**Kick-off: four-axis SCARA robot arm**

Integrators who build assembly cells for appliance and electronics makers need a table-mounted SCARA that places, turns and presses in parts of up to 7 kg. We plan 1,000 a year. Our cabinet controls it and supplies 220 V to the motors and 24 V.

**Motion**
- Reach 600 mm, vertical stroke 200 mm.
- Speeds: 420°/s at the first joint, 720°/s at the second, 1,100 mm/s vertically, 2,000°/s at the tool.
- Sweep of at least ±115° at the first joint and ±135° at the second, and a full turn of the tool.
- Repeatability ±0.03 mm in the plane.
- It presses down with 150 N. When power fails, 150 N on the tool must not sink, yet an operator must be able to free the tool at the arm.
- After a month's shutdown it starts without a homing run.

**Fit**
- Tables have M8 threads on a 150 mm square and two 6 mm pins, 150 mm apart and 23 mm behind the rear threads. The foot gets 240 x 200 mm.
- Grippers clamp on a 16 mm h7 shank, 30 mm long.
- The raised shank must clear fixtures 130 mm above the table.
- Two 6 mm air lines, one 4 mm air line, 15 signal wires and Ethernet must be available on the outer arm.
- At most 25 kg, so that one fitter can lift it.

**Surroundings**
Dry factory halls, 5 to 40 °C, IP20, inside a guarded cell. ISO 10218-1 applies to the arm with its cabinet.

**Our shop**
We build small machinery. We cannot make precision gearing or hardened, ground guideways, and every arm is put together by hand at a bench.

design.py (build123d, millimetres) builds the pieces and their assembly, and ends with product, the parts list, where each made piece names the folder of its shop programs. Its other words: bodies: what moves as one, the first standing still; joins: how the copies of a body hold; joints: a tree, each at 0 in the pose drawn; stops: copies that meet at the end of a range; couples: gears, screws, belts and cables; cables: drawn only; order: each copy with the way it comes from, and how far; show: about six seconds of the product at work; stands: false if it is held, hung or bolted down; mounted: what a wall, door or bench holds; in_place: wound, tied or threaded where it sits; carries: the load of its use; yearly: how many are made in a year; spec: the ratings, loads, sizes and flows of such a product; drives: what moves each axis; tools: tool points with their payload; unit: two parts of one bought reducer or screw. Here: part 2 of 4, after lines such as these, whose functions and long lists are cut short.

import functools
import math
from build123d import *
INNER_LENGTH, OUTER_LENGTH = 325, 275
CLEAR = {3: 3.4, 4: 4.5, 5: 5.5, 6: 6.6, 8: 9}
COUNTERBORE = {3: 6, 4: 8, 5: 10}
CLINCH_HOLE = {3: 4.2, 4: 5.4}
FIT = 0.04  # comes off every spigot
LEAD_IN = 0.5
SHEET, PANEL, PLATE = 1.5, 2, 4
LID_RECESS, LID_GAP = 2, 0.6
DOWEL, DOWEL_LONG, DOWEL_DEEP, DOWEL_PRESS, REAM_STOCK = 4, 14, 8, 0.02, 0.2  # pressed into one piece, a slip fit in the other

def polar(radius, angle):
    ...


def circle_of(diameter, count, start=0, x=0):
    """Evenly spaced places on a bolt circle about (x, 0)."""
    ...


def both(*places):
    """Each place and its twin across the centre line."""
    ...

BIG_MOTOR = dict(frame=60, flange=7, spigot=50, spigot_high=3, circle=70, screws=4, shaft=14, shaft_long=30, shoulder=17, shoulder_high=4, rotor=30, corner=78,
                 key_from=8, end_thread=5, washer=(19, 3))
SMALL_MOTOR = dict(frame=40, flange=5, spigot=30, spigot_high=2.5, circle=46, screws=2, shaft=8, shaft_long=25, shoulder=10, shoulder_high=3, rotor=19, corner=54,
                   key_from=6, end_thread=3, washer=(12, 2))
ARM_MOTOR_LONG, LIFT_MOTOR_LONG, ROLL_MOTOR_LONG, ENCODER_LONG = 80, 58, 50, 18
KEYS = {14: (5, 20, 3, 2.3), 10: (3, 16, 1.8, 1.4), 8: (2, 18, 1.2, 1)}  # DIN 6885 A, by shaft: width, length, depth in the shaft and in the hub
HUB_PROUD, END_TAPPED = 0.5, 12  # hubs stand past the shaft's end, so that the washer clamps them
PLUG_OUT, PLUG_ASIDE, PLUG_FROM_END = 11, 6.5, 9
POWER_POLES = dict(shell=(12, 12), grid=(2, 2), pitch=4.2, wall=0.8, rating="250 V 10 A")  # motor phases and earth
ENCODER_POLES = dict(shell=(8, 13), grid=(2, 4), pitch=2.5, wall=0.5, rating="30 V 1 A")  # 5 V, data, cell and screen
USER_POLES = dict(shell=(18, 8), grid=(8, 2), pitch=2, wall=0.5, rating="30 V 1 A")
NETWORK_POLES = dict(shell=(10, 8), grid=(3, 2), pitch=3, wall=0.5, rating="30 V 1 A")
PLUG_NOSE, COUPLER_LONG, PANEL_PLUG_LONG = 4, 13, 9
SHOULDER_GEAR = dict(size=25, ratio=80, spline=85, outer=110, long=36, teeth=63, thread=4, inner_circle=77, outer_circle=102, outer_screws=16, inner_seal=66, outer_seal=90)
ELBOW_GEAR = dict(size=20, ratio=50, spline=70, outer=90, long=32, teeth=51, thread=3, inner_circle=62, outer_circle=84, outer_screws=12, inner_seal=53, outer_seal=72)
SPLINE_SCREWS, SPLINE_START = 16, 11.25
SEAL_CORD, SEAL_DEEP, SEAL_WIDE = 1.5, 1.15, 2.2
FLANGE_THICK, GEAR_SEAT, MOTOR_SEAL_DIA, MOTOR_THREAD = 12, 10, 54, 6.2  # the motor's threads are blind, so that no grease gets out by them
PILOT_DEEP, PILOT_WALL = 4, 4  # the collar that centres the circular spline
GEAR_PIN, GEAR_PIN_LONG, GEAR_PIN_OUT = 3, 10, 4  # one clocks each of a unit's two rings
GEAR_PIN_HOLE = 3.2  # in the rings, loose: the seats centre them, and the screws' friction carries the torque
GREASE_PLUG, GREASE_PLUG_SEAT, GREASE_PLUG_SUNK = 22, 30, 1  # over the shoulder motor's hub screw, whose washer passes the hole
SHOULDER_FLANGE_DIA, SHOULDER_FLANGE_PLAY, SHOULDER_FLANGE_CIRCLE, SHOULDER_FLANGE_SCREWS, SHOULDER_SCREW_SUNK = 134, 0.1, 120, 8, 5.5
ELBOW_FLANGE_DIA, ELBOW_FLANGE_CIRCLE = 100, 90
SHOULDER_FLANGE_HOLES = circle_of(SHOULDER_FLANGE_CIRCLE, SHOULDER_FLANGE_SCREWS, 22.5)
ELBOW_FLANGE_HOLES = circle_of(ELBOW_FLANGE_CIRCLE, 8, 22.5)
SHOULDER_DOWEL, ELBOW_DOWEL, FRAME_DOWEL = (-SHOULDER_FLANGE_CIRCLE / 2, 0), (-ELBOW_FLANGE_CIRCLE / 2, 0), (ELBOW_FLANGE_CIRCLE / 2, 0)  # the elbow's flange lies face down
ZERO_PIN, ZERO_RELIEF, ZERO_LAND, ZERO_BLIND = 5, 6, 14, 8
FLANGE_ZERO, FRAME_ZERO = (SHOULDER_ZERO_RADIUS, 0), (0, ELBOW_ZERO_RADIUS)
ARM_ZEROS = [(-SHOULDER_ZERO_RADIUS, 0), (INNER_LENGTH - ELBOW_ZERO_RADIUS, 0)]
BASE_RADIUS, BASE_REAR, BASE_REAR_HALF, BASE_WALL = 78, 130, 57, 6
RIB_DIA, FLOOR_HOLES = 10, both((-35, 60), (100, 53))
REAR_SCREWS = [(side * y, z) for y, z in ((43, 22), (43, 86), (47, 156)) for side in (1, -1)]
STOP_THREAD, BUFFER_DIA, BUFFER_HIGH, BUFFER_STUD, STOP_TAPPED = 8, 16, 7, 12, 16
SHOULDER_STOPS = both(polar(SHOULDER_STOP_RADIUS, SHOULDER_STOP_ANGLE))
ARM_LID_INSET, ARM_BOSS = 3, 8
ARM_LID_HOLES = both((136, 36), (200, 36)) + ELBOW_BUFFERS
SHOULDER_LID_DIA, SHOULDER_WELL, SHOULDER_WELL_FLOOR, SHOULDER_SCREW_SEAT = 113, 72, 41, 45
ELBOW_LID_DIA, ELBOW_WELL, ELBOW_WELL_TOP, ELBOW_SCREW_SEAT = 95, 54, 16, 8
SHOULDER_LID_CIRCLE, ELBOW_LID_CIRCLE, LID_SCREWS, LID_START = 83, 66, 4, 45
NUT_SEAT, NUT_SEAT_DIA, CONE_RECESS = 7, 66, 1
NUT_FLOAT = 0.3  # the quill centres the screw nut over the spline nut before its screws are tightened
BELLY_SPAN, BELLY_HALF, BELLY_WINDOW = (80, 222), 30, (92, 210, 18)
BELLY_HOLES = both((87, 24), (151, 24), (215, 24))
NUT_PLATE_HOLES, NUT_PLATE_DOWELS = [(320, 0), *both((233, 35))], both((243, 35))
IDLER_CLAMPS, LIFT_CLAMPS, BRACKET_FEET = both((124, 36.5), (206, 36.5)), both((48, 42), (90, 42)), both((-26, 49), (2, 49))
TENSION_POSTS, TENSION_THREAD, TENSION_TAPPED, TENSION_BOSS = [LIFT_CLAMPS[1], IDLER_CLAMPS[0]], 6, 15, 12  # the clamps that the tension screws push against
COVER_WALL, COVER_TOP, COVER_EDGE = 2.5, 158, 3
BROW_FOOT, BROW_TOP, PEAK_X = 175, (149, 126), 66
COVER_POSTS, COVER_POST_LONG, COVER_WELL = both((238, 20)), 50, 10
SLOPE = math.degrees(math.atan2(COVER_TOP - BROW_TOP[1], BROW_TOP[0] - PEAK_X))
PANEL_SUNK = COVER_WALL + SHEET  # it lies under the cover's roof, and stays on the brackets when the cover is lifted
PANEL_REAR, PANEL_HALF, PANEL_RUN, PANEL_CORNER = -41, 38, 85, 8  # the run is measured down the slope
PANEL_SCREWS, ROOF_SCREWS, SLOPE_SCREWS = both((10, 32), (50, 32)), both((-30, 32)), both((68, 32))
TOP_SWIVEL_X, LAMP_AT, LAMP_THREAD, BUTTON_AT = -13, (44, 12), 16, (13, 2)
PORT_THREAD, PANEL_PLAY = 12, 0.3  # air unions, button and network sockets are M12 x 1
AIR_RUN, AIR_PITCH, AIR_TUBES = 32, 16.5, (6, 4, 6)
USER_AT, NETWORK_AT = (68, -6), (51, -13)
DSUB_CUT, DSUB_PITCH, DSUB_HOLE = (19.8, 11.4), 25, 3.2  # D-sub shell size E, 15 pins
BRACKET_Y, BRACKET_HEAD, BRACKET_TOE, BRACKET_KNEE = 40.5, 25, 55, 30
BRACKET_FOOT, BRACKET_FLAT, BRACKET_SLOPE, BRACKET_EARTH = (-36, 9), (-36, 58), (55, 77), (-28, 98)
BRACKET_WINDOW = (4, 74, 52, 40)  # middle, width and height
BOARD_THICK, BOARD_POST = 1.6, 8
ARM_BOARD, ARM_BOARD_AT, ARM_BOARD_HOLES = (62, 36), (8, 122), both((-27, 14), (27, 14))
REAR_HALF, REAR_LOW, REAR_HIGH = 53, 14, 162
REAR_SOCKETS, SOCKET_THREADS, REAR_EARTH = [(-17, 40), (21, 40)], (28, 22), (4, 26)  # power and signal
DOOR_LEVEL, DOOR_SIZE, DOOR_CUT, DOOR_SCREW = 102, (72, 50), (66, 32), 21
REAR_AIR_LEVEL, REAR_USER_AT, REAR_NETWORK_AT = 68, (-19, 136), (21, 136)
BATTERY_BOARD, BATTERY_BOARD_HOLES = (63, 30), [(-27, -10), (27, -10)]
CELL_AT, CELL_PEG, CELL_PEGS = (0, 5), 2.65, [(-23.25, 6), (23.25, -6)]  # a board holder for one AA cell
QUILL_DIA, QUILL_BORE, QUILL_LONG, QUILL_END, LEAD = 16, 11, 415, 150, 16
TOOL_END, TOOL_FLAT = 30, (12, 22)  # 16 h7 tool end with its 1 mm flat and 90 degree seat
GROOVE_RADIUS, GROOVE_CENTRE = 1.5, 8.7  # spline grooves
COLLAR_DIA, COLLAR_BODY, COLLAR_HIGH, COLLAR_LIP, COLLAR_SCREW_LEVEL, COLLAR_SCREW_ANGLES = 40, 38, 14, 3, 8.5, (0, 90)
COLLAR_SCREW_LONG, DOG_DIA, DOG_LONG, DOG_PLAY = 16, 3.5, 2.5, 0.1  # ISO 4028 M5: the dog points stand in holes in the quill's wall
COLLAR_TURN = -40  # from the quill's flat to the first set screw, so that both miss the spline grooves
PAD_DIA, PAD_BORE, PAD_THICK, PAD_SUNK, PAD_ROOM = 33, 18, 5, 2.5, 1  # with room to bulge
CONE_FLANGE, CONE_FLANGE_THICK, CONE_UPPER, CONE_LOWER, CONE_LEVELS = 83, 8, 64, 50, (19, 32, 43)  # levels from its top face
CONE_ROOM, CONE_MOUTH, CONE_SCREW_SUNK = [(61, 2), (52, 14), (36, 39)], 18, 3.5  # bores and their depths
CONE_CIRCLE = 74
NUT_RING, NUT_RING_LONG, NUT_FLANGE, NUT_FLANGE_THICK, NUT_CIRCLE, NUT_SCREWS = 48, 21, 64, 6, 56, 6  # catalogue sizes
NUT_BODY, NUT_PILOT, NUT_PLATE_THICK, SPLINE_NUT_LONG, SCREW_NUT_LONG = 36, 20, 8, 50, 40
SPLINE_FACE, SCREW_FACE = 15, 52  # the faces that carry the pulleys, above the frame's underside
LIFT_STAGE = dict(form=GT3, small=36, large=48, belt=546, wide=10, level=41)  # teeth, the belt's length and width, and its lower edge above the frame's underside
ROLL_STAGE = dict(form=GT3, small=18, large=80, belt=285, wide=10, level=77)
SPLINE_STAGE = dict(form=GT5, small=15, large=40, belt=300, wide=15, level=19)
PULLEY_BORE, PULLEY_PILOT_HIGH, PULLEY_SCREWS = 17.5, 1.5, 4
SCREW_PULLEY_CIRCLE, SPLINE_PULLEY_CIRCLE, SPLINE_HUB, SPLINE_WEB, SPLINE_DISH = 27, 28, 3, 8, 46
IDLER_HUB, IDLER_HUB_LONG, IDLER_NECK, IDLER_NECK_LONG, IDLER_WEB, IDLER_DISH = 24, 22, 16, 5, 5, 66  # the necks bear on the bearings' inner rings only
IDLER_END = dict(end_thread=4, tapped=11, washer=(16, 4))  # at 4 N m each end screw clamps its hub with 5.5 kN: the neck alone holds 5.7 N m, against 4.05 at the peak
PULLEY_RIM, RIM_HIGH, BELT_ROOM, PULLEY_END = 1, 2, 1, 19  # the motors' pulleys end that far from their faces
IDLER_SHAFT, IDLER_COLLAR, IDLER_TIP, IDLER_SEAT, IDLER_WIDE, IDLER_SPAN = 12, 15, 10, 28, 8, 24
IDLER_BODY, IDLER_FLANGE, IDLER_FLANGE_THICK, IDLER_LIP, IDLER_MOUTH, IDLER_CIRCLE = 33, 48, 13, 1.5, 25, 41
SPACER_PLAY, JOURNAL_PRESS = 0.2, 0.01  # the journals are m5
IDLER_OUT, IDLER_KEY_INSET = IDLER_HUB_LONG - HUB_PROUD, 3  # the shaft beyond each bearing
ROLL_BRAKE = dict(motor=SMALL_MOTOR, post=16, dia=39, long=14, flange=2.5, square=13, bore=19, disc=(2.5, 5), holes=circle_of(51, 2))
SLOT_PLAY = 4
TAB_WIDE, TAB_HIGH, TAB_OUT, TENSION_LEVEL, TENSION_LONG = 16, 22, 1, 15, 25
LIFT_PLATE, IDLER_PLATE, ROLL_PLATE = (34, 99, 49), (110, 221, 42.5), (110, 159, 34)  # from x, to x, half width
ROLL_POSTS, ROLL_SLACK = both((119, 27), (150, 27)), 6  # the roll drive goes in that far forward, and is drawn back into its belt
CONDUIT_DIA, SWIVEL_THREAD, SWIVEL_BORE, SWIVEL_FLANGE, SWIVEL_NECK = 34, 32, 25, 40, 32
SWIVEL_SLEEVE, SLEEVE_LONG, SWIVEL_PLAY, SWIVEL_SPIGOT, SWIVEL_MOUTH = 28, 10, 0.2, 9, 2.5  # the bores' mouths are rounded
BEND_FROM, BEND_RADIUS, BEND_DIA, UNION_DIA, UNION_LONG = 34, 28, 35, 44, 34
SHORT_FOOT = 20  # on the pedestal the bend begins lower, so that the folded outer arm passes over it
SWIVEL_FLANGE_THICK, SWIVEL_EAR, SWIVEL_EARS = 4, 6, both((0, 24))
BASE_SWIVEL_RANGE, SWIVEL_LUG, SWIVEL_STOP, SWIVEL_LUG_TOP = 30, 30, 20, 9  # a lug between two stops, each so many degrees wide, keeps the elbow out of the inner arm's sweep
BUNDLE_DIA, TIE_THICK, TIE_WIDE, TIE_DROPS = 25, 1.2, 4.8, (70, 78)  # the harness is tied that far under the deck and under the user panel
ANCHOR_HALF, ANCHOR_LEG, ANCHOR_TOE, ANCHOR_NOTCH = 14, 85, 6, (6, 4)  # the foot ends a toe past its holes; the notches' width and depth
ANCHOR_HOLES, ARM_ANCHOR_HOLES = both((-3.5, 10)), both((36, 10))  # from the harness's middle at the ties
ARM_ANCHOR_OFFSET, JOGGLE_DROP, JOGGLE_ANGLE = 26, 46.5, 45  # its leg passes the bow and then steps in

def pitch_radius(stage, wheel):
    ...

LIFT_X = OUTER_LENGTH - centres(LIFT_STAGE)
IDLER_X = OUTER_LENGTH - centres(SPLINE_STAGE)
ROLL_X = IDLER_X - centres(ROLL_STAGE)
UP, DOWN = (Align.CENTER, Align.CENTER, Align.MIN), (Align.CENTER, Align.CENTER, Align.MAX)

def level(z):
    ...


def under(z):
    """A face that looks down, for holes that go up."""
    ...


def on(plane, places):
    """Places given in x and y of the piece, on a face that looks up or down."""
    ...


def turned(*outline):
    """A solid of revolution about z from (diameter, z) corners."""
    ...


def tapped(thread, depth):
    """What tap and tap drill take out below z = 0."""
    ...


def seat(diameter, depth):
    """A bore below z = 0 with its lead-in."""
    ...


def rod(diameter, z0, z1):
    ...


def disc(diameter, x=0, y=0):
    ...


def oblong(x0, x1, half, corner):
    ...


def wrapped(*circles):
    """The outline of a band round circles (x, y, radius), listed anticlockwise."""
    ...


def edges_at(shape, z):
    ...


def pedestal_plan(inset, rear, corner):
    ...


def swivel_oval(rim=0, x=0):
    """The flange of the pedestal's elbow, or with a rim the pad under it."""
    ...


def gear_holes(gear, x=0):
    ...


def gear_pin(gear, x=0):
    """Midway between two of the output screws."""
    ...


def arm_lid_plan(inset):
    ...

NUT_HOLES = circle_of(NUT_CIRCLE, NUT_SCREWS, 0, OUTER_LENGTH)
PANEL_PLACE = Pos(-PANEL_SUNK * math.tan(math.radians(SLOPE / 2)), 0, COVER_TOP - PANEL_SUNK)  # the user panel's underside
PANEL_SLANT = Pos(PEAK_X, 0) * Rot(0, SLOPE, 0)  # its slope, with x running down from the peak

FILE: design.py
# ================================================================ turned pieces
def flange_outline(gear, diameter):
    """z = 0 is the motor's face, with its O-ring's step; the gear's circular spline sits in the recess on the other side."""
    c, motor, spline, top = LEAD_IN, BIG_MOTOR["spigot"], gear["spline"], GEAR_SEAT + PILOT_DEEP
    return [(MOTOR_SEAL_DIA, 0), (diameter - FIT - 2 * c, 0), (diameter - FIT, c), (diameter - FIT, FLANGE_THICK - c), (diameter - FIT - 2 * c, FLANGE_THICK),
            (spline + 2 * PILOT_WALL, FLANGE_THICK), (spline + 2 * PILOT_WALL, top), (spline + 2 * c, top), (spline, top - c), (spline, GEAR_SEAT),
            (motor, GEAR_SEAT), (motor, SEAL_DEEP + 0.3), (motor + 0.6, SEAL_DEEP), (MOTOR_SEAL_DIA, SEAL_DEEP)]


def motor_holes(motor, x=0):
    return circle_of(motor["circle"], motor["screws"], 45, x)


def spline_holes(gear):
    return circle_of(gear["inner_circle"], SPLINE_SCREWS, SPLINE_START)


def spline_pin(gear):
    return gear["inner_circle"] / 2, 0


def motor_flange(gear, diameter, dowel):
    thread = gear["thread"]
    with BuildPart() as flange:
        add(turned(*flange_outline(gear, diameter)))
        with Locations(on(under(0), motor_holes(BIG_MOTOR))):
            add(tapped(4, MOTOR_THREAD), mode=Mode.SUBTRACT)
        with Locations(spline_holes(gear)):
            add(rod(CLEAR[thread], 0, FLANGE_THICK), mode=Mode.SUBTRACT)
            add(rod(COUNTERBORE[thread], 0, thread + 0.5), mode=Mode.SUBTRACT)
        with Locations(spline_pin(gear)):
            Hole((GEAR_PIN - DOWEL_PRESS) / 2)
        with Locations(dowel):
            Hole((DOWEL + DOWEL_PRESS) / 2)
    return flange.part


def make_shoulder_flange():
    with BuildPart() as flange:
        add(motor_flange(SHOULDER_GEAR, SHOULDER_FLANGE_DIA - SHOULDER_FLANGE_PLAY, SHOULDER_DOWEL))
        with Locations(FLANGE_ZERO):
            Hole(ZERO_PIN / 2)
        with Locations(on(level(FLANGE_THICK), SHOULDER_FLANGE_HOLES)):
            CounterBoreHole(CLEAR[5] / 2, COUNTERBORE[5] / 2, SHOULDER_SCREW_SUNK)
    return flange.part


def make_elbow_flange():
    with BuildPart() as flange:
        add(motor_flange(ELBOW_GEAR, ELBOW_FLANGE_DIA, ELBOW_DOWEL))
        with Locations(ELBOW_FLANGE_HOLES):
            add(rod(4, 0, FLANGE_THICK), mode=Mode.SUBTRACT)
    return flange.part


def hub_washer(motor):
    diameter, thick = motor["washer"]
    with BuildPart() as washer:
        Cylinder(diameter / 2, thick, align=UP)
        chamfer(washer.edges().sort_by(Axis.Z)[-1], LEAD_IN)
        Hole(CLEAR[motor["end_thread"]] / 2)
    return washer.part


def make_hub_washer():
    return hub_washer(BIG_MOTOR)


def make_roll_washer():
    return hub_washer(SMALL_MOTOR)


def make_idler_washer():
    return hub_washer(IDLER_END)


def make_nose_cone():
    """z = 0 is the face that lies against the frame."""
    upper, waist, end = CONE_LEVELS
    with BuildPart() as cone:
        add(turned((0, 0), (CONE_FLANGE - FIT - 2 * LEAD_IN, 0), (CONE_FLANGE - FIT, -LEAD_IN), (CONE_FLANGE - FIT, 1 - CONE_FLANGE_THICK), (CONE_FLANGE - FIT - 2, -CONE_FLANGE_THICK),
                   (CONE_UPPER, -CONE_FLANGE_THICK), (CONE_UPPER, -upper), (CONE_LOWER, -waist), (CONE_LOWER, LEAD_IN - end), (CONE_LOWER - 2 * LEAD_IN, -end), (0, -end)))
        for diameter, depth in CONE_ROOM:
            Cylinder(diameter / 2, depth, align=DOWN, mode=Mode.SUBTRACT)
        Hole(CONE_MOUTH / 2)
        with Locations(on(under(-CONE_FLANGE_THICK), circle_of(CONE_CIRCLE, 4, 45))):
            CounterBoreHole(CLEAR[3] / 2, COUNTERBORE[3] / 2, CONE_SCREW_SUNK)
    return cone.part


def radial(angle, radius, z):
    """A face that looks outward, for a set screw."""
    return Plane(origin=(*polar(radius, angle), z), z_dir=(*polar(1, angle), 0)).location


def make_stop_collar():
    """z = 0 is the lip, which faces the arm."""
    with BuildPart() as collar:
        add(turned((0, 0), (COLLAR_DIA, 0), (COLLAR_DIA, COLLAR_LIP - 1), (COLLAR_BODY, COLLAR_LIP), (COLLAR_BODY, COLLAR_HIGH - LEAD_IN), (COLLAR_BODY - 2 * LEAD_IN, COLLAR_HIGH), (0, COLLAR_HIGH)))
        Cylinder(PAD_DIA / 2 + PAD_ROOM, PAD_SUNK, align=UP, mode=Mode.SUBTRACT)
        with Locations(under(PAD_SUNK)):
            add(seat(QUILL_DIA, COLLAR_HIGH), mode=Mode.SUBTRACT)
        with Locations([radial(angle, 0, COLLAR_SCREW_LEVEL) for angle in COLLAR_SCREW_ANGLES]):
            add(rod(5, 0, COLLAR_DIA), mode=Mode.SUBTRACT)
    return collar.part


def make_collar_pad():
    with BuildPart() as pad:
        with BuildSketch():
            Circle(PAD_DIA / 2)
            Circle(PAD_BORE / 2, mode=Mode.SUBTRACT)
        extrude(amount=PAD_THICK)
    return pad.part


IDLER_HOLES = circle_of(IDLER_CIRCLE, 3, 60)
IDLER_DEEP = IDLER_SPAN + IDLER_WIDE  # from the upper bearing's top to the lower one's underside


def make_idler_housing():
    """z = 0 is the flange's top, flush with the upper bearing."""
    end = -IDLER_DEEP - IDLER_LIP
    with BuildPart() as housing:
        Cylinder(IDLER_FLANGE / 2, IDLER_FLANGE_THICK, align=DOWN)
        Cylinder(IDLER_BODY / 2, -end, align=DOWN)
        chamfer(edges_at(housing, end), LEAD_IN)
        add(seat(IDLER_SEAT, IDLER_DEEP), mode=Mode.SUBTRACT)
        Hole(IDLER_MOUTH / 2)
        with Locations(IDLER_HOLES):
            Hole(CLEAR[3] / 2)
    return housing.part


def make_bearing_spacer():
    """Between the outer rings, as long as the shaft's collar."""
    with BuildPart() as spacer:
        Cylinder((IDLER_SEAT - SPACER_PLAY) / 2, IDLER_SPAN - IDLER_WIDE, align=UP)
        Hole(IDLER_MOUTH / 2)
    return spacer.part


def idler_shaft_outline():
    """Both ends alike; z = 0 is the upper bearing's top. The journals end inside the bearings, so that each hub clamps an inner ring against the collar."""
    c, journal, tip = LEAD_IN, IDLER_SHAFT + JOURNAL_PRESS, IDLER_TIP - FIT / 2
    upper = [(tip - 2 * c, IDLER_OUT), (tip, IDLER_OUT - c), (tip, -HUB_PROUD), (journal - 2 * c, -HUB_PROUD), (journal, -HUB_PROUD - c), (journal, -IDLER_WIDE), (IDLER_COLLAR, -IDLER_WIDE)]
    return upper + [(d, -IDLER_DEEP - z) for d, z in upper[::-1]]


def parallel_key(shaft):
    wide, long = KEYS[shaft][:2]
    with BuildPart() as key:
        with BuildSketch():
            SlotOverall(long, wide, rotation=90)
        extrude(amount=wide)
    return key.part


def keyseat(shaft, start):
    """The middle of its floor, on the +x side of a shaft along z."""
    return Plane.YZ.offset(shaft / 2 - KEYS[shaft][2]) * Pos(0, start + KEYS[shaft][1] / 2)


def keyed_bore(shaft):
    """H7, with its keyway."""
    with BuildPart() as bore:
        Cylinder(shaft / 2, 80)
        Box(shaft / 2 + KEYS[shaft][3], KEYS[shaft][0] + FIT / 2, 80, align=(Align.MIN, Align.CENTER, Align.CENTER))
    return bore.part


IDLER_KEYS = (IDLER_OUT - IDLER_KEY_INSET - KEYS[IDLER_TIP][1], IDLER_KEY_INSET - IDLER_DEEP - IDLER_OUT)  # where they begin


def make_idler_shaft():
    outline = idler_shaft_outline()
    top, end = outline[0][1], outline[-1][1]
    with BuildPart() as shaft:
        add(turned((0, top), *outline, (0, end)))
        with Locations([keyseat(IDLER_TIP, start) for start in IDLER_KEYS]):
            add(parallel_key(IDLER_TIP), mode=Mode.SUBTRACT)
        with Locations(level(top), under(end)):
            add(tapped(IDLER_END["end_thread"], IDLER_END["tapped"]), mode=Mode.SUBTRACT)
    return shaft.part


# ================================================================ plates
def nut_plate_circles():
    (front, _), (x, y), (u, v) = NUT_PLATE_HOLES[0], NUT_PLATE_HOLES[1], NUT_PLATE_DOWELS[0]
    return [(front, 0, 7), (OUTER_LENGTH + 6, 0, 35), (u, v, 5.5), (x, y, 5.5), (x, -y, 5.5), (u, -v, 5.5), (OUTER_LENGTH + 6, 0, 35)]


def make_nut_plate():
    with BuildPart() as plate:
        with BuildSketch():
            add(wrapped(*nut_plate_circles()))
        extrude(amount=NUT_PLATE_THICK)
        with Locations((OUTER_LENGTH, 0, NUT_PLATE_THICK)):
            add(seat(NUT_RING + NUT_FLOAT, NUT_PLATE_THICK), mode=Mode.SUBTRACT)
        with Locations(NUT_HOLES + COVER_POSTS):
            Hole(4 / 2)
        with Locations(NUT_PLATE_DOWELS):
            Hole((DOWEL + DOWEL_PRESS) / 2)
        with Locations(NUT_PLATE_HOLES):
            Hole(CLEAR[4] / 2)
    return plate.part


def folded(start, end, thick, reach, down=False, angle=90):
    """A bend of one thickness' radius and its flange, on the edge start to end of a sheet that lies to the left of it."""
    way = (Vector(end) - Vector(start)).normalized()
    across = Plane(origin=(*start, 0), x_dir=(way.Y, -way.X, 0), z_dir=-way)
    side, centre = (-1, -thick) if down else (1, 2 * thick)
    inner, outer = [[Vector(0, centre) + polar(radius, side * (turn - 90)) for turn in (0, angle / 2, angle)] for radius in (thick, 2 * thick)]
    leg = Vector(polar(reach, side * angle))
    with BuildPart() as flange:
        with BuildSketch(across):
            with BuildLine():
                ThreePointArc(*inner)
                Polyline(inner[2], inner[2] + leg, outer[2] + leg, outer[2])
                ThreePointArc(*outer)
                Line(inner[0], outer[0])
            make_face()
        extrude(amount=-math.dist(start, end))
    return flange.part


def tab_edge(size, side):
    """Where the tension tab leaves a plate's rear edge."""
    low, high = sorted((side * size[2], side * (size[2] - TAB_WIDE)))
    return (size[0] - TAB_OUT, high), (size[0] - TAB_OUT, low)


def sliding_outline(size, side):
    """Corners (x, y, radius) of a plate, with the stub of its tab."""
    x0, x1, half = size
    stub, inner = x0 - TAB_OUT, half - TAB_WIDE
    return [(x, side * y, r) for x, y, r in ((x1, half, 5), (stub, half, 0), (stub, inner, 0), (x0, inner, 0), (x0, -half, 5), (x1, -half, 5))]


def cornered(corners):
    with BuildSketch() as outline:
        Polygon(*[c[:2] for c in corners], align=None)
        for x, y, radius in corners:
            if radius:
                fillet(outline.vertices().sort_by_distance((x, y, 0))[0], radius)
    face = outline.sketch.faces()[0]
    return face if face.normal_at().Z > 0 else -face


def sliding_plate(size, clamps, side):
    """A plate on four slots, with a tab for the screw that tensions its belt."""
    with BuildPart() as plate:
        with BuildSketch():
            add(cornered(sliding_outline(size, side)))
            for place in clamps:
                with Locations(place):
                    SlotCenterToCenter(SLOT_PLAY, CLEAR[TENSION_THREAD if place in TENSION_POSTS else 4], mode=Mode.SUBTRACT)
        extrude(amount=PLATE)
        add(folded(*tab_edge(size, side), PLATE, TAB_HIGH - 2 * PLATE))
        with Locations(Plane.YZ.offset(size[0]) * Pos(side * clamps[0][1], TENSION_LEVEL)):
            add(rod(4, 0, -3 * PLATE), mode=Mode.SUBTRACT)
    return plate.part


def make_lift_plate():
    with BuildPart() as plate:
        add(sliding_plate(LIFT_PLATE, LIFT_CLAMPS, -1))
        with Locations((LIFT_X, 0)):
            Hole((BIG_MOTOR["spigot"] + PANEL_PLAY) / 2)
        with Locations(motor_holes(BIG_MOTOR, LIFT_X)):
            Hole(CLEAR[4] / 2)
    return plate.part


def make_idler_plate():
    with BuildPart() as plate:
        add(sliding_plate(IDLER_PLATE, IDLER_CLAMPS, 1))
        with Locations((IDLER_X, 0)):
            Hole((IDLER_BODY + PANEL_PLAY) / 2)
            with Locations(IDLER_HOLES):
                Hole(3 / 2)
        with Locations((ROLL_X, 0)):
            Hole(SMALL_MOTOR["spigot"] / 2)  # under the roll brake's hub screw
        with Locations(ROLL_POSTS):
            Hole(4 / 2)
    return plate.part


def pierced(outline, thick, *holes):
    """A flat sheet with groups of round holes (diameter, places)."""
    with BuildPart() as sheet:
        with BuildSketch():
            add(outline)
            for diameter, places in holes:
                with Locations(places):
                    Circle(diameter / 2, mode=Mode.SUBTRACT)
        extrude(amount=thick)
    return sheet.part


ROLL_BRAKE_POSTS = [(ROLL_X + y, x) for x, y in ROLL_BRAKE["holes"]]


def make_roll_plate():
    with BuildSketch() as outline:
        add(oblong(*ROLL_PLATE, 5))
        with Locations(ROLL_POSTS):
            SlotCenterToCenter(SLOT_PLAY, CLEAR[4], mode=Mode.SUBTRACT)
    return pierced(outline.sketch, PLATE, (SMALL_MOTOR["spigot"] + PANEL_PLAY, [(ROLL_X, 0)]), (4, motor_holes(SMALL_MOTOR, ROLL_X) + ROLL_BRAKE_POSTS))


ANCHOR_BEND, ARM_ANCHOR_BEND = BUNDLE_DIA / 2 - PANEL, ARM_ANCHOR_OFFSET + 2 * PANEL  # where the bends leave the feet
JOGGLE_LONG = (ARM_ANCHOR_OFFSET - BUNDLE_DIA / 2) / math.sin(math.radians(JOGGLE_ANGLE))
JOGGLE_KNEE = JOGGLE_DROP + polar(JOGGLE_LONG, JOGGLE_ANGLE)[0]
JOGGLE_SETBACK = PANEL * math.tan(math.radians(JOGGLE_ANGLE / 2))  # from an inside corner to where its bend begins


def anchor_foot(bend, holes):
    toe = holes[0][0] + math.copysign(ANCHOR_TOE, holes[0][0] - bend)
    return cornered([(bend, ANCHOR_HALF, 0), (bend, -ANCHOR_HALF, 0), (toe, -ANCHOR_HALF, 3), (toe, ANCHOR_HALF, 3)])


def anchor(bend, holes, leg):
    """z = 0 lies against the deck or the user panel, with the origin over the tied harness; the leg has a pair of notches for each tie."""
    with BuildPart() as strip:
        add(pierced(anchor_foot(bend, holes), PANEL, (3, holes)))
        add(leg)
        with Locations([(BUNDLE_DIA / 2, side * ANCHOR_HALF, z) for z in TIE_DROPS for side in (1, -1)]):
            Box(3 * PANEL, 2 * ANCHOR_NOTCH[1], ANCHOR_NOTCH[0], mode=Mode.SUBTRACT)
    return strip.part


def make_harness_anchor():
    return anchor(ANCHOR_BEND, ANCHOR_HOLES, folded((ANCHOR_BEND, -ANCHOR_HALF), (ANCHOR_BEND, ANCHOR_HALF), PANEL, ANCHOR_LEG - 2 * PANEL))


def make_arm_anchor():
    far, near = ARM_ANCHOR_OFFSET, BUNDLE_DIA / 2
    with BuildPart() as leg:
        with BuildSketch(Plane.XZ):
            add(cornered([(far + PANEL, 2 * PANEL, 0), (far, 2 * PANEL, 0), (far, JOGGLE_DROP, PANEL), (near, JOGGLE_KNEE, 2 * PANEL), (near, ANCHOR_LEG, 0), (near + PANEL, ANCHOR_LEG, 0),
                          (near + PANEL, JOGGLE_KNEE + JOGGLE_SETBACK, PANEL), (far + PANEL, JOGGLE_DROP + JOGGLE_SETBACK, 2 * PANEL)]))
        extrude(amount=ANCHOR_HALF, both=True)
        add(folded((ARM_ANCHOR_BEND, ANCHOR_HALF), (ARM_ANCHOR_BEND, -ANCHOR_HALF), PANEL, PANEL))
    return anchor(ARM_ANCHOR_BEND, ARM_ANCHOR_HOLES, leg.part)


def make_bearing_cap():
    return pierced(disc(IDLER_FLANGE), PANEL, (IDLER_MOUTH, [(0, 0)]), (CLEAR[3], IDLER_HOLES))


def make_shoulder_lid():
    return pierced(disc(SHOULDER_LID_DIA), SHEET, (CLEAR[3], circle_of(SHOULDER_LID_CIRCLE, LID_SCREWS, LID_START)))


def make_elbow_lid():
    return pierced(disc(ELBOW_LID_DIA), SHEET, (CLEAR[3], circle_of(ELBOW_LID_CIRCLE, LID_SCREWS, LID_START)))


def make_arm_lid():
    return pierced(arm_lid_plan(ARM_LID_INSET + LID_GAP + 0.4), SHEET, (CLEAR[3], ARM_LID_HOLES), (CLEAR[STOP_THREAD], SHOULDER_STOPS), (ZERO_RELIEF, ARM_ZEROS[1:]))


def make_belly_plate():
    return pierced(oblong(*BELLY_SPAN, BELLY_HALF, 6), SHEET, (CLEAR[3], BELLY_HOLES))


def make_floor_plate():
    return pierced(pedestal_plan(2.5, BASE_REAR - 1, 5), SHEET, (CLEAR[3], FLOOR_HOLES))


def dsub_holes(x, y, turn):
    return [(x + u, y + v) for u, v in circle_of(DSUB_PITCH, 2, turn)]


REAR_AIR = [(k * AIR_PITCH, REAR_AIR_LEVEL) for k in (-1, 0, 1)]
DOOR_SCREWS = [(0, DOOR_LEVEL - DOOR_SCREW), (0, DOOR_LEVEL + DOOR_SCREW)]


def make_rear_panel():
    with BuildSketch() as outline:
        with Locations((0, (REAR_LOW + REAR_HIGH) / 2)):
            RectangleRounded(2 * REAR_HALF, REAR_HIGH - REAR_LOW, 4)
        with Locations((0, DOOR_LEVEL)):
            RectangleRounded(*DOOR_CUT, 2, mode=Mode.SUBTRACT)
        with Locations(REAR_USER_AT):
            RectangleRounded(*DSUB_CUT, 2, mode=Mode.SUBTRACT)
    return pierced(outline.sketch, PANEL, (CLEAR[4], REAR_SCREWS), *[(d + PANEL_PLAY, [at]) for d, at in zip(SOCKET_THREADS, REAR_SOCKETS)],
                   (PORT_THREAD + PANEL_PLAY, REAR_AIR + [REAR_NETWORK_AT]), (CLINCH_HOLE[3], DOOR_SCREWS), (DSUB_HOLE, dsub_holes(*REAR_USER_AT, 0)), (4, [REAR_EARTH]))


def make_battery_door():
    return pierced(oblong(-DOOR_SIZE[0] / 2, DOOR_SIZE[0] / 2, DOOR_SIZE[1] / 2, 4), SHEET, (CLEAR[3], both((0, DOOR_SCREW))), (CLINCH_HOLE[3], BATTERY_BOARD_HOLES))


PANEL_ANCHOR_HOLES = [(TOP_SWIVEL_X + x, y) for x, y in ARM_ANCHOR_HOLES]
PANEL_AIR = [(AIR_RUN, k * AIR_PITCH) for k in (-1, 0, 1)]
PANEL_SETBACK = SHEET * math.tan(math.radians(SLOPE / 2))  # from the peak to where the bend begins


def make_user_panel():
    """z = 0 lies on the brackets' heads."""
    bend = PEAK_X - PANEL_SETBACK
    with BuildPart() as panel:
        with BuildSketch():
            add(cornered([(bend, PANEL_HALF, 0), (PANEL_REAR, PANEL_HALF, PANEL_CORNER), (PANEL_REAR, -PANEL_HALF, PANEL_CORNER), (bend, -PANEL_HALF, 0)]))
        extrude(amount=SHEET)
        add(folded((bend, -PANEL_HALF), (bend, PANEL_HALF), SHEET, PANEL_RUN - PANEL_SETBACK, True, SLOPE))
        fillet(panel.edges().filter_by(lambda e: abs(e.length - SHEET) < 0.01).sort_by(Axis.X)[-2:], PANEL_CORNER)
        for diameter, places in ((CLEAR[4], PANEL_SCREWS + ROOF_SCREWS), (CLEAR[3], PANEL_ANCHOR_HOLES), (SWIVEL_THREAD + PANEL_PLAY, [(TOP_SWIVEL_X, 0)]), (LAMP_THREAD + PANEL_PLAY, [LAMP_AT])):
            with Locations(places):
                Hole(diameter / 2)
        with BuildSketch(Plane(PANEL_SLANT)):
            for diameter, places in ((CLEAR[4], SLOPE_SCREWS), (PORT_THREAD + PANEL_PLAY, PANEL_AIR + [BUTTON_AT, NETWORK_AT]), (DSUB_HOLE, dsub_holes(*USER_AT, 90))):
                with Locations(places):
                    Circle(diameter / 2)
            with Locations(USER_AT):
                RectangleRounded(*DSUB_CUT, 2, rotation=90)
        extrude(amount=SHEET + 1, both=True, mode=Mode.SUBTRACT)
    return panel.part


def bracket_edges():
    """The bracket's three bend lines, anticlockwise in x and height: foot, slope and head."""
    bend, top = 2 * SHEET, COVER_TOP - PANEL_SUNK
    slope = [(PANEL_PLACE * PANEL_SLANT * Pos(run, 0, -bend)).position for run in BRACKET_SLOPE[::-1]]
    return [[(x, bend) for x in BRACKET_FOOT], [(p.X, p.Z) for p in slope], [(x, top - bend) for x in BRACKET_FLAT[::-1]]]


def bracket_outline():
    """Its corners, with a relief between the two upper flanges."""
    foot, slope, head = bracket_edges()
    return [(*foot[0], 0), (*foot[1], 0), (foot[1][0], BRACKET_KNEE, 8), (slope[0][0] - 8, slope[0][1] - 20, 8), (*slope[0], 0), (*slope[1], 0),
            (slope[1][0] - 2, slope[1][1] - 5, 2), (head[0][0], head[0][1] - 5, 2), (*head[0], 0), (*head[1], 0)]


LEFT_BRACKET = Plane(origin=(0, BRACKET_Y, 0), x_dir=(1, 0, 0), z_dir=(0, -1, 0))
RIGHT_BRACKET = LEFT_BRACKET.offset(2 * BRACKET_Y)
BOARD_POSTS = [(ARM_BOARD_AT[0] + x, ARM_BOARD_AT[1] + y) for x, y in ARM_BOARD_HOLES]

def make_left_bracket():
    """Lies flat: x along the arm, y up, z toward the arm's middle."""
    foot, slope, head = bracket_edges()
    onto = LEFT_BRACKET.location.inverse()
    with BuildPart() as bracket:
        with BuildSketch():
            add(cornered(bracket_outline()))
            with Locations(BRACKET_WINDOW[:2]):
                RectangleRounded(*BRACKET_WINDOW[2:], 8, mode=Mode.SUBTRACT)
            with Locations(BOARD_POSTS):
                Circle(CLINCH_HOLE[3] / 2, mode=Mode.SUBTRACT)
            with Locations(BRACKET_EARTH):
                Circle(4 / 2, mode=Mode.SUBTRACT)
        extrude(amount=SHEET)
        add(folded(*foot, SHEET, BRACKET_TOE - BRACKET_Y - SHEET, down=True))
        for edge in (slope, head):
            add(folded(*edge, SHEET, BRACKET_Y - BRACKET_HEAD - 2 * SHEET))
        with Locations([onto * Pos(x, y) for x, y in BRACKET_FEET[::2]]):
            add(rod(CLEAR[4], -1, 3), mode=Mode.SUBTRACT)
        with Locations([onto * p for p in panel_screws(0)[::2]]):
            add(rod(CLINCH_HOLE[4], 1, -3), mode=Mode.SUBTRACT)
    return bracket.part


def make_right_bracket():
    with BuildPart() as bracket:
        add(mirror(make_left_bracket(), Plane.XY, mode=Mode.PRIVATE))
    return bracket.part


def panel_screws(above):
    """The user panel's own four screws and the four that also hold the cover, that far above its underside."""
    return [PANEL_PLACE * Pos(x, y, above) for x, y in PANEL_SCREWS + ROOF_SCREWS] + [PANEL_PLACE * PANEL_SLANT * Pos(run, y, above) for run, y in SLOPE_SCREWS]


def make_arm_board():
    return pierced(oblong(-ARM_BOARD[0] / 2, ARM_BOARD[0] / 2, ARM_BOARD[1] / 2, 2), BOARD_THICK, (3.2, ARM_BOARD_HOLES))


def make_battery_board():
    return pierced(oblong(-BATTERY_BOARD[0] / 2, BATTERY_BOARD[0] / 2, BATTERY_BOARD[1] / 2, 2), BOARD_THICK, (3.2, BATTERY_BOARD_HOLES),
                   (CELL_PEG, [(CELL_AT[0] + x, CELL_AT[1] + y) for x, y in CELL_PEGS]))


# ================================================================ bought: motors
def motor_key(motor):
    return keyseat(motor["shaft"], motor["key_from"])


def hub_end(motor):
    return motor["shaft_long"] + HUB_PROUD


def motor_section(motor, scalloped):
    with BuildSketch() as section:
        Rectangle(motor["frame"], motor["frame"])
        Circle(motor["corner"] / 2, mode=Mode.INTERSECT)
        if scalloped:
            with PolarLocations(motor["circle"] / 2 + 5.5, 4, 45):
                Circle(9.5, mode=Mode.SUBTRACT)
    return section.sketch


def keyed_nose(poles, grip=0):
    """What a plug puts into its socket, above z = 0: a sleeve round each pole, keyed by its cut corner."""
    half = (poles["pitch"] - poles["wall"]) / 2 + grip
    with BuildPart() as nose:
        with BuildSketch():
            with GridLocations(poles["pitch"], poles["pitch"], *poles["grid"]):
                Polygon((-half, -half), (half, -half), (half, half / 3), (half / 3, half), (-half, half), align=None)
        extrude(amount=PLUG_NOSE)
    return nose.part


def motor_socket(motor, aside, z):
    """z points into the motor's side, y to its tail."""
    return Plane(origin=(motor["frame"] / 2, aside, z), x_dir=(0, 1, 0), z_dir=(-1, 0, 0)).location


def power_socket(motor, long):
    return motor_socket(motor, -PLUG_ASIDE, PLUG_FROM_END - long)


def encoder_socket(motor, long):
    return motor_socket(motor, PLUG_ASIDE, -long - ENCODER_LONG / 2)


def stator(motor, long):
    """Housing, windings and end shields; z = 0 is the mounting face."""
    with BuildPart() as case:
        extrude(motor_section(motor, False), amount=-motor["flange"])
        extrude(motor_section(motor, True), amount=-long)
        Cylinder((motor["spigot"] - FIT) / 2, motor["spigot_high"], align=UP)
        add(rod(motor["rotor"] + 1, 9.9 - long, -9.9), mode=Mode.SUBTRACT)
        Hole(motor["shoulder"] / 2 + 0.03)
        with Locations(motor_holes(motor)):
            Hole(CLEAR[4] / 2)
        with Locations(power_socket(motor, long)):
            add(keyed_nose(POWER_POLES), mode=Mode.SUBTRACT)
    return case.part


def rotor(motor, long):
    shaft, end = motor["shaft"] - FIT / 2, motor["shaft_long"]
    with BuildPart() as core:
        add(rod(motor["rotor"], 10 - long, -10))
        add(rod(motor["shoulder"], -long, motor["shoulder_high"]))
        add(rod(6, -long - 8, -long))
        add(rod(shaft, 0, end))
        chamfer(edges_at(core, end), LEAD_IN)
        with Locations(motor_key(motor)):
            add(parallel_key(motor["shaft"]), mode=Mode.SUBTRACT)
        add(rod(motor["end_thread"], end - END_TAPPED, end), mode=Mode.SUBTRACT)
    return core.part


def encoder(motor, long):
    with BuildPart() as cap:
        with BuildSketch(level(-long)):
            add(motor_section(motor, True))
        extrude(amount=-ENCODER_LONG)
        chamfer(edges_at(cap, -long - ENCODER_LONG), 1)
        add(rod(motor["shoulder"] + 2, -long, -long - 9), mode=Mode.SUBTRACT)
        with Locations(encoder_socket(motor, long)):
            add(keyed_nose(ENCODER_POLES), mode=Mode.SUBTRACT)
    return cap.part


def keyed_plug(poles, long):
    """Small enough to pass the elbows' holes; z = 0 is the face that meets its socket."""
    with BuildPart() as plug:
        Box(*poles["shell"], long, align=DOWN)
        chamfer(edges_at(plug, -long), 1)
        add(keyed_nose(poles, FIT / 2))
    return plug.part


def line_socket(poles):
    with BuildPart() as socket:
        Box(*poles["shell"], COUPLER_LONG, align=UP)
        chamfer(edges_at(socket, COUPLER_LONG), 1)
        add(keyed_nose(poles), mode=Mode.SUBTRACT)
    return socket.part


# ================================================================ bought: strain wave units; z = 0 is the circular spline's face
TEETH_WIDE, FLEX_FLANGE, RACE_DEEP = 12, 4, 3


def race(gear, gap):
    """The crossed rollers' vee, between the unit's two rings."""
    d, z = gear["spline"] + gap, (TEETH_WIDE + gear["long"] - FLEX_FLANGE) / 2
    return [(d, z - RACE_DEEP), (d - RACE_DEEP, z), (d, z + RACE_DEEP)]


def seal_groove(bore, z0, z1):
    mean = bore + SEAL_CORD
    return turned((mean - SEAL_WIDE, z0), (mean + SEAL_WIDE, z0), (mean + SEAL_WIDE, z1), (mean - SEAL_WIDE, z1))


def circular_spline(gear):
    outside, bore, top = gear["spline"] - FIT, gear["teeth"] + 0.2, gear["long"] - FLEX_FLANGE - 0.1
    with BuildPart() as ring:
        add(turned((bore, 0), (outside - 2 * LEAD_IN, 0), (outside, LEAD_IN), *race(gear, -FIT), (outside, top), (bore + 4, top), (bore + 4, TEETH_WIDE), (bore, TEETH_WIDE)))
        add(seal_groove(gear["inner_seal"], 0, SEAL_DEEP), mode=Mode.SUBTRACT)
        with Locations(spline_holes(gear)):
            add(rod(gear["thread"], 0, TEETH_WIDE), mode=Mode.SUBTRACT)
        with Locations(spline_pin(gear)):
            add(rod(GEAR_PIN_HOLE, 0, GEAR_PIN_OUT + 1), mode=Mode.SUBTRACT)
    return ring.part


def flexspline(gear):
    """The thin hat, with the crossed roller bearing's outer ring on its brim."""
    outside, long, brim = gear["outer"] - FIT, gear["long"], gear["long"] - FLEX_FLANGE
    with BuildPart() as hat:
        add(turned((gear["teeth"] - 2, 1), (gear["teeth"], 1), (gear["teeth"], brim), (gear["spline"] + FIT, brim), *race(gear, FIT)[::-1], (gear["spline"] + FIT, TEETH_WIDE),
                   (outside, TEETH_WIDE), (outside, long - LEAD_IN), (outside - 2 * LEAD_IN, long), (gear["teeth"] - 2, long)))
        add(seal_groove(gear["outer_seal"], long - SEAL_DEEP, long), mode=Mode.SUBTRACT)
        with Locations(gear_holes(gear)):
            Hole(gear["thread"] / 2)
        with Locations(gear_pin(gear)):
            add(rod(GEAR_PIN_HOLE, long - GEAR_PIN_OUT - 1, long), mode=Mode.SUBTRACT)
    return hat.part


def wave_generator(gear):
    """Keyed hub, Oldham slider and cam with its thin ball bearing; z = 0 is the motor's face. The slider lets the cam centre itself in the gear."""
    with BuildPart() as cam:
        add(rod(26, BIG_MOTOR["shoulder_high"], hub_end(BIG_MOTOR)))
        add(rod(36, GEAR_SEAT - 3, GEAR_SEAT + 2))
        add(rod(gear["teeth"] - 2.1, GEAR_SEAT + 2, GEAR_SEAT + TEETH_WIDE - 1))
        add(keyed_bore(BIG_MOTOR["shaft"]), mode=Mode.SUBTRACT)
    return cam.part


def make_grease_plug():
    """DIN 908 with a moulded seal; z = 0 is the face that bears."""
    with BuildPart() as plug:
        add(turned((0, 4), (26, 4), (27, 3.5), (27, 0), (GREASE_PLUG, 0), (GREASE_PLUG, -11), (GREASE_PLUG - 2, -12), (0, -12)))
        add(hexagon(10, -3.5, 4), mode=Mode.SUBTRACT)
    return plug.part


def o_ring(bore):
    with BuildPart() as ring:
        Torus((bore + SEAL_CORD) / 2, SEAL_CORD / 2)
    return ring.part


# ================================================================ bought: ball screw spline
def spline_grooves(radius, z0, z1):
    return [Pos(0, side * GROOVE_CENTRE) * rod(2 * radius, z0, z1) for side in (1, -1)]


COLLAR_SEATS = [Pos(0, 0, TOOL_END + COLLAR_HIGH) * Rot(0, 0, COLLAR_TURN + COLLAR_SCREW_ANGLES[1]) * Rot(180, 0, 0), Pos(0, 0, QUILL_LONG - COLLAR_HIGH) * Rot(0, 0, COLLAR_TURN)]


def make_quill():
    """z = 0 is the tool end. Its maker machines the ends to order."""
    low, high = TOOL_FLAT  # the screw's helical ball groove is not drawn
    with BuildPart() as quill:
        Cylinder((QUILL_DIA - FIT / 2) / 2, QUILL_LONG, align=UP)
        chamfer(quill.edges().filter_by(GeomType.CIRCLE), LEAD_IN)
        Hole(QUILL_BORE / 2)
        add(spline_grooves(GROOVE_RADIUS, TOOL_END, QUILL_LONG), mode=Mode.SUBTRACT)
        with Locations((QUILL_DIA / 2 - 1, 0, low)):
            Box(2, QUILL_DIA, high - low, align=(Align.MIN, Align.CENTER, Align.MIN), mode=Mode.SUBTRACT)
        with Locations(radial(180, QUILL_DIA / 2, (low + high) / 2)):
            add(turned((0, 0), (3, 0), (0, -1.5)), mode=Mode.SUBTRACT)
        with Locations([collar * radial(angle, 0, COLLAR_SCREW_LEVEL) for collar in COLLAR_SEATS for angle in COLLAR_SCREW_ANGLES]):
            add(rod(DOG_DIA + DOG_PLAY, 0, QUILL_DIA), mode=Mode.SUBTRACT)
    return quill.part


def nut_race(z, gap):
    return [(NUT_BODY + gap, z - 4), (NUT_BODY + 4 + gap, z), (NUT_BODY + gap, z + 4)]


def nut_ring(flange):
    """The fixed ring of a nut's angular contact bearing, z = 0 at its lower end."""
    with BuildPart() as ring:
        add(turned((NUT_BODY + 0.1, 0), *nut_race(NUT_RING_LONG / 2, 0.1), (NUT_BODY + 0.1, NUT_RING_LONG), (NUT_RING - FIT, NUT_RING_LONG), (NUT_RING - FIT, 0)))
        add(turned((NUT_RING - 1, flange), (NUT_FLANGE, flange), (NUT_FLANGE, flange + NUT_FLANGE_THICK), (NUT_RING - 1, flange + NUT_FLANGE_THICK)))
        with Locations(circle_of(NUT_CIRCLE, NUT_SCREWS)):
            Hole(CLEAR[4] / 2)
    return ring.part


def nut_body(long, ring_from, circle, thread):
    """The turning part, z = 0 at the pulley's face."""
    ring_to = ring_from + NUT_RING_LONG
    with BuildPart() as nut:
        add(turned((NUT_PILOT, 0), (NUT_BODY, 0), *nut_race(ring_from + NUT_RING_LONG / 2, 0), (NUT_BODY, ring_to), (NUT_BODY - 4, ring_to), (NUT_BODY - 4, long),
                   (QUILL_DIA + FIT, long), (QUILL_DIA + FIT, 2), (NUT_PILOT, 2)))
        with Locations(circle_of(circle, PULLEY_SCREWS, 45)):
            add(rod(thread, 0, 10), mode=Mode.SUBTRACT)
    return nut.part


SCREW_RING_FROM, SPLINE_RING_FROM = 1, SPLINE_FACE - NUT_SEAT - NUT_FLANGE_THICK


def make_screw_nut():
    return nut_body(SCREW_NUT_LONG, SCREW_RING_FROM, SCREW_PULLEY_CIRCLE, 3)


def make_spline_nut():
    with BuildPart() as nut:
        add(nut_body(SPLINE_NUT_LONG, SPLINE_RING_FROM, SPLINE_PULLEY_CIRCLE, 4))
        add(spline_grooves(GROOVE_RADIUS - 0.03, 4, SPLINE_NUT_LONG - 2))  # the rows of balls
    return nut.part


# ================================================================ bought: belts, catalogue pulleys bored and drilled to order, brakes
def tip_diameter(stage, wheel):
    return round(2 * (pitch_radius(stage, wheel) - stage["form"]["line"]), 2)


def rim_wide(stage):
    return stage["wide"] + 2 * BELT_ROOM


def belt(stage, small_x, large_x):
    # Its teeth are not drawn: it lies on the pulleys' tips
    with BuildPart() as band:
        with BuildSketch(level(stage["level"])):
            for out, mode in ((stage["form"]["back"], Mode.ADD), (0.01, Mode.SUBTRACT)):
                add(wrapped((small_x, 0, tip_diameter(stage, "small") / 2 + out), (large_x, 0, tip_diameter(stage, "large") / 2 + out)), mode=mode)
        extrude(amount=stage["wide"])
    return band.part


def wheel(stage, which, z):
    """A rim with round grooves, from z up. The shafts are upright: each pulley has a flange under its belt, and the small ones a second above it."""
    form, tip, top = stage["form"], tip_diameter(stage, which), z + rim_wide(stage)
    with BuildPart() as rim:
        with BuildSketch(level(z)):
            Circle(tip / 2)
            with PolarLocations(tip / 2, stage[which]):
                SlotOverall(2 * form["deep"], form["groove"], mode=Mode.SUBTRACT)
        extrude(amount=rim_wide(stage))
        if which == "small":
            for at in (z - PULLEY_RIM, top):
                add(rod(tip + 2 * RIM_HIGH, at, at + PULLEY_RIM))
        else:
            with Locations((0, 0, z - PULLEY_RIM)):
                add(ring(tip + 2 * RIM_HIGH, tip - 3 * RIM_HIGH, PULLEY_RIM))
    return rim.part


def make_screw_pulley():
    """z = 0 lies against the screw nut, which is above it."""
    with BuildPart() as pulley:
        add(wheel(LIFT_STAGE, "large", -rim_wide(LIFT_STAGE)))
        Cylinder((NUT_PILOT - FIT) / 2, PULLEY_PILOT_HIGH, align=UP)
        Hole(PULLEY_BORE / 2)
        with Locations(circle_of(SCREW_PULLEY_CIRCLE, PULLEY_SCREWS, 45)):
            Hole(CLEAR[3] / 2)
    return pulley.part


def make_spline_pulley():
    """z = 0 lies on the spline nut."""
    with BuildPart() as pulley:
        add(wheel(SPLINE_STAGE, "large", SPLINE_HUB))
        Cylinder(NUT_BODY / 2, SPLINE_WEB, align=UP)
        Cylinder((NUT_PILOT - FIT) / 2, PULLEY_PILOT_HIGH, align=DOWN)
        add(rod(SPLINE_DISH, SPLINE_WEB, 30), mode=Mode.SUBTRACT)
        Hole(PULLEY_BORE / 2)
        with Locations(circle_of(SPLINE_PULLEY_CIRCLE, PULLEY_SCREWS, 45)):
            Hole(CLEAR[4] / 2)
    return pulley.part


def make_idler_pulley():
    """z = 0 is its neck's end, on the upper bearing."""
    with BuildPart() as pulley:
        add(wheel(ROLL_STAGE, "large", IDLER_NECK_LONG))
        add(rod(IDLER_DISH, IDLER_NECK_LONG + IDLER_WEB, IDLER_HUB_LONG), mode=Mode.SUBTRACT)
        add(rod(IDLER_HUB, IDLER_NECK_LONG, IDLER_HUB_LONG))
        Cylinder(IDLER_NECK / 2, IDLER_NECK_LONG, align=UP)
        add(keyed_bore(IDLER_TIP), mode=Mode.SUBTRACT)
    return pulley.part


def make_idler_pinion():
    """z = 0 is the face under its washer; its neck reaches up to the lower bearing."""
    with BuildPart() as pulley:
        Cylinder(IDLER_NECK / 2, IDLER_HUB_LONG, align=UP)
        add(wheel(SPLINE_STAGE, "small", PULLEY_RIM))
        add(keyed_bore(IDLER_TIP), mode=Mode.SUBTRACT)
    return pulley.part


def motor_pulley(stage, motor):
    """z = 0 is the motor's face; the brake's hub clamps it against the shaft's shoulder."""
    with BuildPart() as pulley:
        add(wheel(stage, "small", PULLEY_END - PULLEY_RIM - rim_wide(stage)))
        add(rod(motor["shoulder"] + 4, motor["shoulder_high"], PULLEY_END))
        add(keyed_bore(motor["shaft"]), mode=Mode.SUBTRACT)
    return pulley.part


def square(side, z0, z1):
    with BuildPart() as bar:
        with BuildSketch(level(z0)):
            RectangleRounded(side, side, 2, rotation=45)
        extrude(amount=z1 - z0)
    return bar.part


def brake_face(brake):
    """From its motor's face, which is z = 0 for all three parts."""
    return PLATE + brake["post"]


def brake_hub(brake):
    with BuildPart() as hub:
        add(square(brake["square"], PULLEY_END, hub_end(brake["motor"])))
        add(keyed_bore(brake["motor"]["shaft"]), mode=Mode.SUBTRACT)
    return hub.part


def brake_disc(brake):
    with BuildPart() as lining:
        add(rod(brake["dia"] - 10, *[brake_face(brake) + z for z in brake["disc"]]))
        add(square(brake["square"] + FIT, PULLEY_END, hub_end(brake["motor"])), mode=Mode.SUBTRACT)
    return lining.part


def brake_body(brake):
    """Coil, springs, armature and mounting plate."""
    face, (low, high), holes = brake_face(brake), brake["disc"], brake["holes"]
    with BuildPart() as body:
        with BuildSketch(level(face)):
            add(wrapped(*[(x, y, 5) for x, y in holes]))
        extrude(amount=brake["flange"])
        add(rod(brake["dia"], face, face + brake["long"]))
        add(rod(brake["dia"] - 9, face + low - 0.05, face + high + 0.05), mode=Mode.SUBTRACT)
        Hole(brake["bore"] / 2)
        with Locations(holes):
            Hole(CLEAR[4] / 2)
    return body.part


def ring(outside, bore, high):
    return turned((bore, 0), (outside, 0), (outside, high), (bore, high))


# ================================================================ bought: conduit elbows and panel fittings; z = 0 is the panel's outside
BASE_SEAM = SWIVEL_FLANGE_THICK + SWIVEL_PLAY / 2


def swivel_sleeve(seam, play=0):
    """What an elbow puts into its foot below the seam, with the bead that keeps it there."""
    d, end, low, high = SWIVEL_SLEEVE + play, seam - SLEEVE_LONG - play / 2, seam - 3.5 - play / 2, seam - 1.5 + play / 2
    return turned((0, end), (d, end), (d, low), (d + 1.5, low), (d + 1.5, high), (d, high), (d, seam), (0, seam))


def sector(start, arc, inner, z0):
    """The base elbow's lug, or one of its stops."""
    with BuildPart() as block:
        with BuildSketch(Plane.XZ.rotated((0, 0, start))):
            with Locations((inner / 2, z0)):
                Rectangle((SWIVEL_FLANGE - inner) / 2, SWIVEL_LUG_TOP - z0, align=Align.MIN)
        revolve(axis=Axis.Z, revolution_arc=arc)
    return block.part


def swivel_foot(outside, seam):
    with BuildPart() as foot:
        add(outside)
        add(swivel_sleeve(seam, SWIVEL_PLAY), mode=Mode.SUBTRACT)
        Hole(SWIVEL_BORE / 2)
        fillet(min(edges_at(foot, -SWIVEL_SPIGOT), key=lambda e: e.radius), SWIVEL_MOUTH)
    return foot.part


def make_swivel_foot():
    top = BEND_FROM - SWIVEL_PLAY / 2
    return swivel_foot(turned((0, -SWIVEL_SPIGOT), (SWIVEL_THREAD, -SWIVEL_SPIGOT), (SWIVEL_THREAD, 0), (SWIVEL_FLANGE, 0), (SWIVEL_FLANGE, SWIVEL_FLANGE_THICK - 1),
                              (SWIVEL_NECK, SWIVEL_FLANGE_THICK), (SWIVEL_NECK, top), (0, top)), BEND_FROM)


def make_base_swivel_foot():
    """Its two screws clock it, so that the elbow points to the rear midway between the stops."""
    free = BASE_SWIVEL_RANGE + SWIVEL_LUG / 2
    with BuildPart() as outside:
        add(pierced(swivel_oval(), SWIVEL_FLANGE_THICK, (CLEAR[4], SWIVEL_EARS)))
        Cylinder((SWIVEL_NECK - SWIVEL_PLAY) / 2, SWIVEL_SPIGOT, align=DOWN)
        for start in (180 + free, 180 - free - SWIVEL_STOP):
            add(sector(start, SWIVEL_STOP, SWIVEL_NECK + 1, 0))
    return swivel_foot(outside.part, BASE_SEAM)


def conduit_elbow(seam, bend, diameter):
    """Its bend begins at that height, and leaves toward +x."""
    out = Plane(origin=(BEND_RADIUS, 0, bend + BEND_RADIUS), z_dir=(1, 0, 0))
    with BuildPart() as elbow:
        add(swivel_sleeve(seam))
        if bend > seam:
            add(rod(diameter, seam, bend))
        add(rod(SWIVEL_BORE, seam - SLEEVE_LONG, bend), mode=Mode.SUBTRACT)
        with BuildSketch(level(bend)):
            Circle(diameter / 2)
            Circle(SWIVEL_BORE / 2, mode=Mode.SUBTRACT)
        revolve(axis=Axis((BEND_RADIUS, 0, bend), (0, 1, 0)), revolution_arc=90)
        with Locations(out):
            add(turned((SWIVEL_BORE, 0), (UNION_DIA - 2, 0), (UNION_DIA, 1), (UNION_DIA, UNION_LONG - 3), (UNION_DIA - 5, UNION_LONG), (CONDUIT_DIA + 0.4, UNION_LONG), (CONDUIT_DIA + 0.4, 8), (SWIVEL_BORE, 8)))
    return elbow.part


def make_base_conduit_elbow():
    with BuildPart() as elbow:
        add(conduit_elbow(BASE_SEAM, SHORT_FOOT, SWIVEL_NECK))
        add(sector(180 - SWIVEL_LUG / 2, SWIVEL_LUG, SWIVEL_SLEEVE, BASE_SEAM))
    return elbow.part


def make_cable_tie():
    """Round the harness and the anchor's neck, with its head behind the anchor; z = 0 is its middle."""
    x, y = BUNDLE_DIA / 2 + PANEL, ANCHOR_HALF - ANCHOR_NOTCH[1]
    with BuildPart() as tie:
        with BuildSketch():
            for out, mode in ((TIE_THICK, Mode.ADD), (0.02, Mode.SUBTRACT)):
                add(wrapped((0, 0, BUNDLE_DIA / 2 + out), (x, -y, out), (x, y, out)), mode=mode)
        extrude(amount=TIE_WIDE / 2, both=True)
        with Locations((x + TIE_THICK / 2, 0)):
            Box(5, 7, TIE_WIDE + 2, align=(Align.MIN, Align.CENTER, Align.CENTER))
    return tie.part


def hexagon(flats, z0, z1):
    with BuildPart() as bar:
        with BuildSketch(level(z0)):
            RegularPolygon(flats / 2, 6, major_radius=False)
        extrude(amount=z1 - z0)
    return bar.part


def panel_nut(thread):
    """z = 0 is the panel's inside."""
    with BuildPart() as nut:
        add(hexagon(thread + (2 if thread < 20 else 4), -3 if thread < 30 else -5, 0))
        Hole(thread / 2)
    return nut.part


def air_union(tube):
    with BuildPart() as union:
        add(rod(PORT_THREAD, -11, 0))
        add(hexagon(14, 0, 4))
        add(turned((0, 4), (11.5, 4), (11.5, 11.5), (8, 11.5), (8, 13), (10.5, 13), (10.5, 14.5), (0, 14.5)))
        Hole(tube / 2 + 0.05)
    return union.part


NETWORK_BACK, USER_BACK, SOCKET_BACK = 12, 7, 14  # the first two are feed-throughs, with a keyed socket in the back


def make_network_socket():
    with BuildPart() as socket:
        add(turned((0, -NETWORK_BACK), (PORT_THREAD, -NETWORK_BACK), (PORT_THREAD, 0), (16, 0), (16, 3), (14, 3), (14, 9), (10, 9), (10, 7), (0, 7)))
        with Locations((0, 0, -NETWORK_BACK)):
            add(keyed_nose(NETWORK_POLES), mode=Mode.SUBTRACT)
        with Locations(on(level(7), circle_of(5, 4, 45))):
            Hole(0.6, 4)
    return socket.part


def make_user_socket():
    with BuildPart() as socket:
        extrude(oblong(-15.5, 15.5, 6.25, 1.5), amount=1)
        extrude(oblong(0.3 - DSUB_CUT[0] / 2, DSUB_CUT[0] / 2 - 0.3, DSUB_CUT[1] / 2 - 0.3, 2), amount=-USER_BACK)
        with Locations((0, 0, -USER_BACK)):
            add(keyed_nose(USER_POLES), mode=Mode.SUBTRACT)
        extrude(cornered([(8.2, 4, 2), (-8.2, 4, 2), (-6.9, -4, 2), (6.9, -4, 2)]), amount=7)
        with Locations(level(7)):
            with GridLocations(2.3, 2, 5, 3):
                Hole(0.5, 4)
        with Locations(dsub_holes(0, 0, 0)):
            Hole(DSUB_HOLE / 2)
    return socket.part


def make_jack_post():
    """Holds a D-sub socket, and takes its plug's locking screw."""
    with BuildPart() as piece:
        add(Rot(0, 0, 30) * hexagon(5, 0, 5))
        add(rod(3, -7, 0))
        add(rod(3, 1, 5), mode=Mode.SUBTRACT)
    return piece.part


def make_release_button():
    return turned((0, -16), (PORT_THREAD - 2, -16), (PORT_THREAD - 2, -12), (PORT_THREAD, -12), (PORT_THREAD, 0), (16, 0), (16, 2), (14, 3.5), (10, 3.5), (10, 5), (0, 5.5))


def make_lamp_holder():
    return turned((0, -20), (LAMP_THREAD - 3, -20), (LAMP_THREAD - 3, -12), (LAMP_THREAD, -12), (LAMP_THREAD, 0), (24, 0), (24, 8), (20, 12), (0, 12))


def make_lamp_dome():
    with BuildPart() as dome:
        add(rod(19, 12, 23))
        fillet(edges_at(dome, 23), 8.5)
    return dome.part
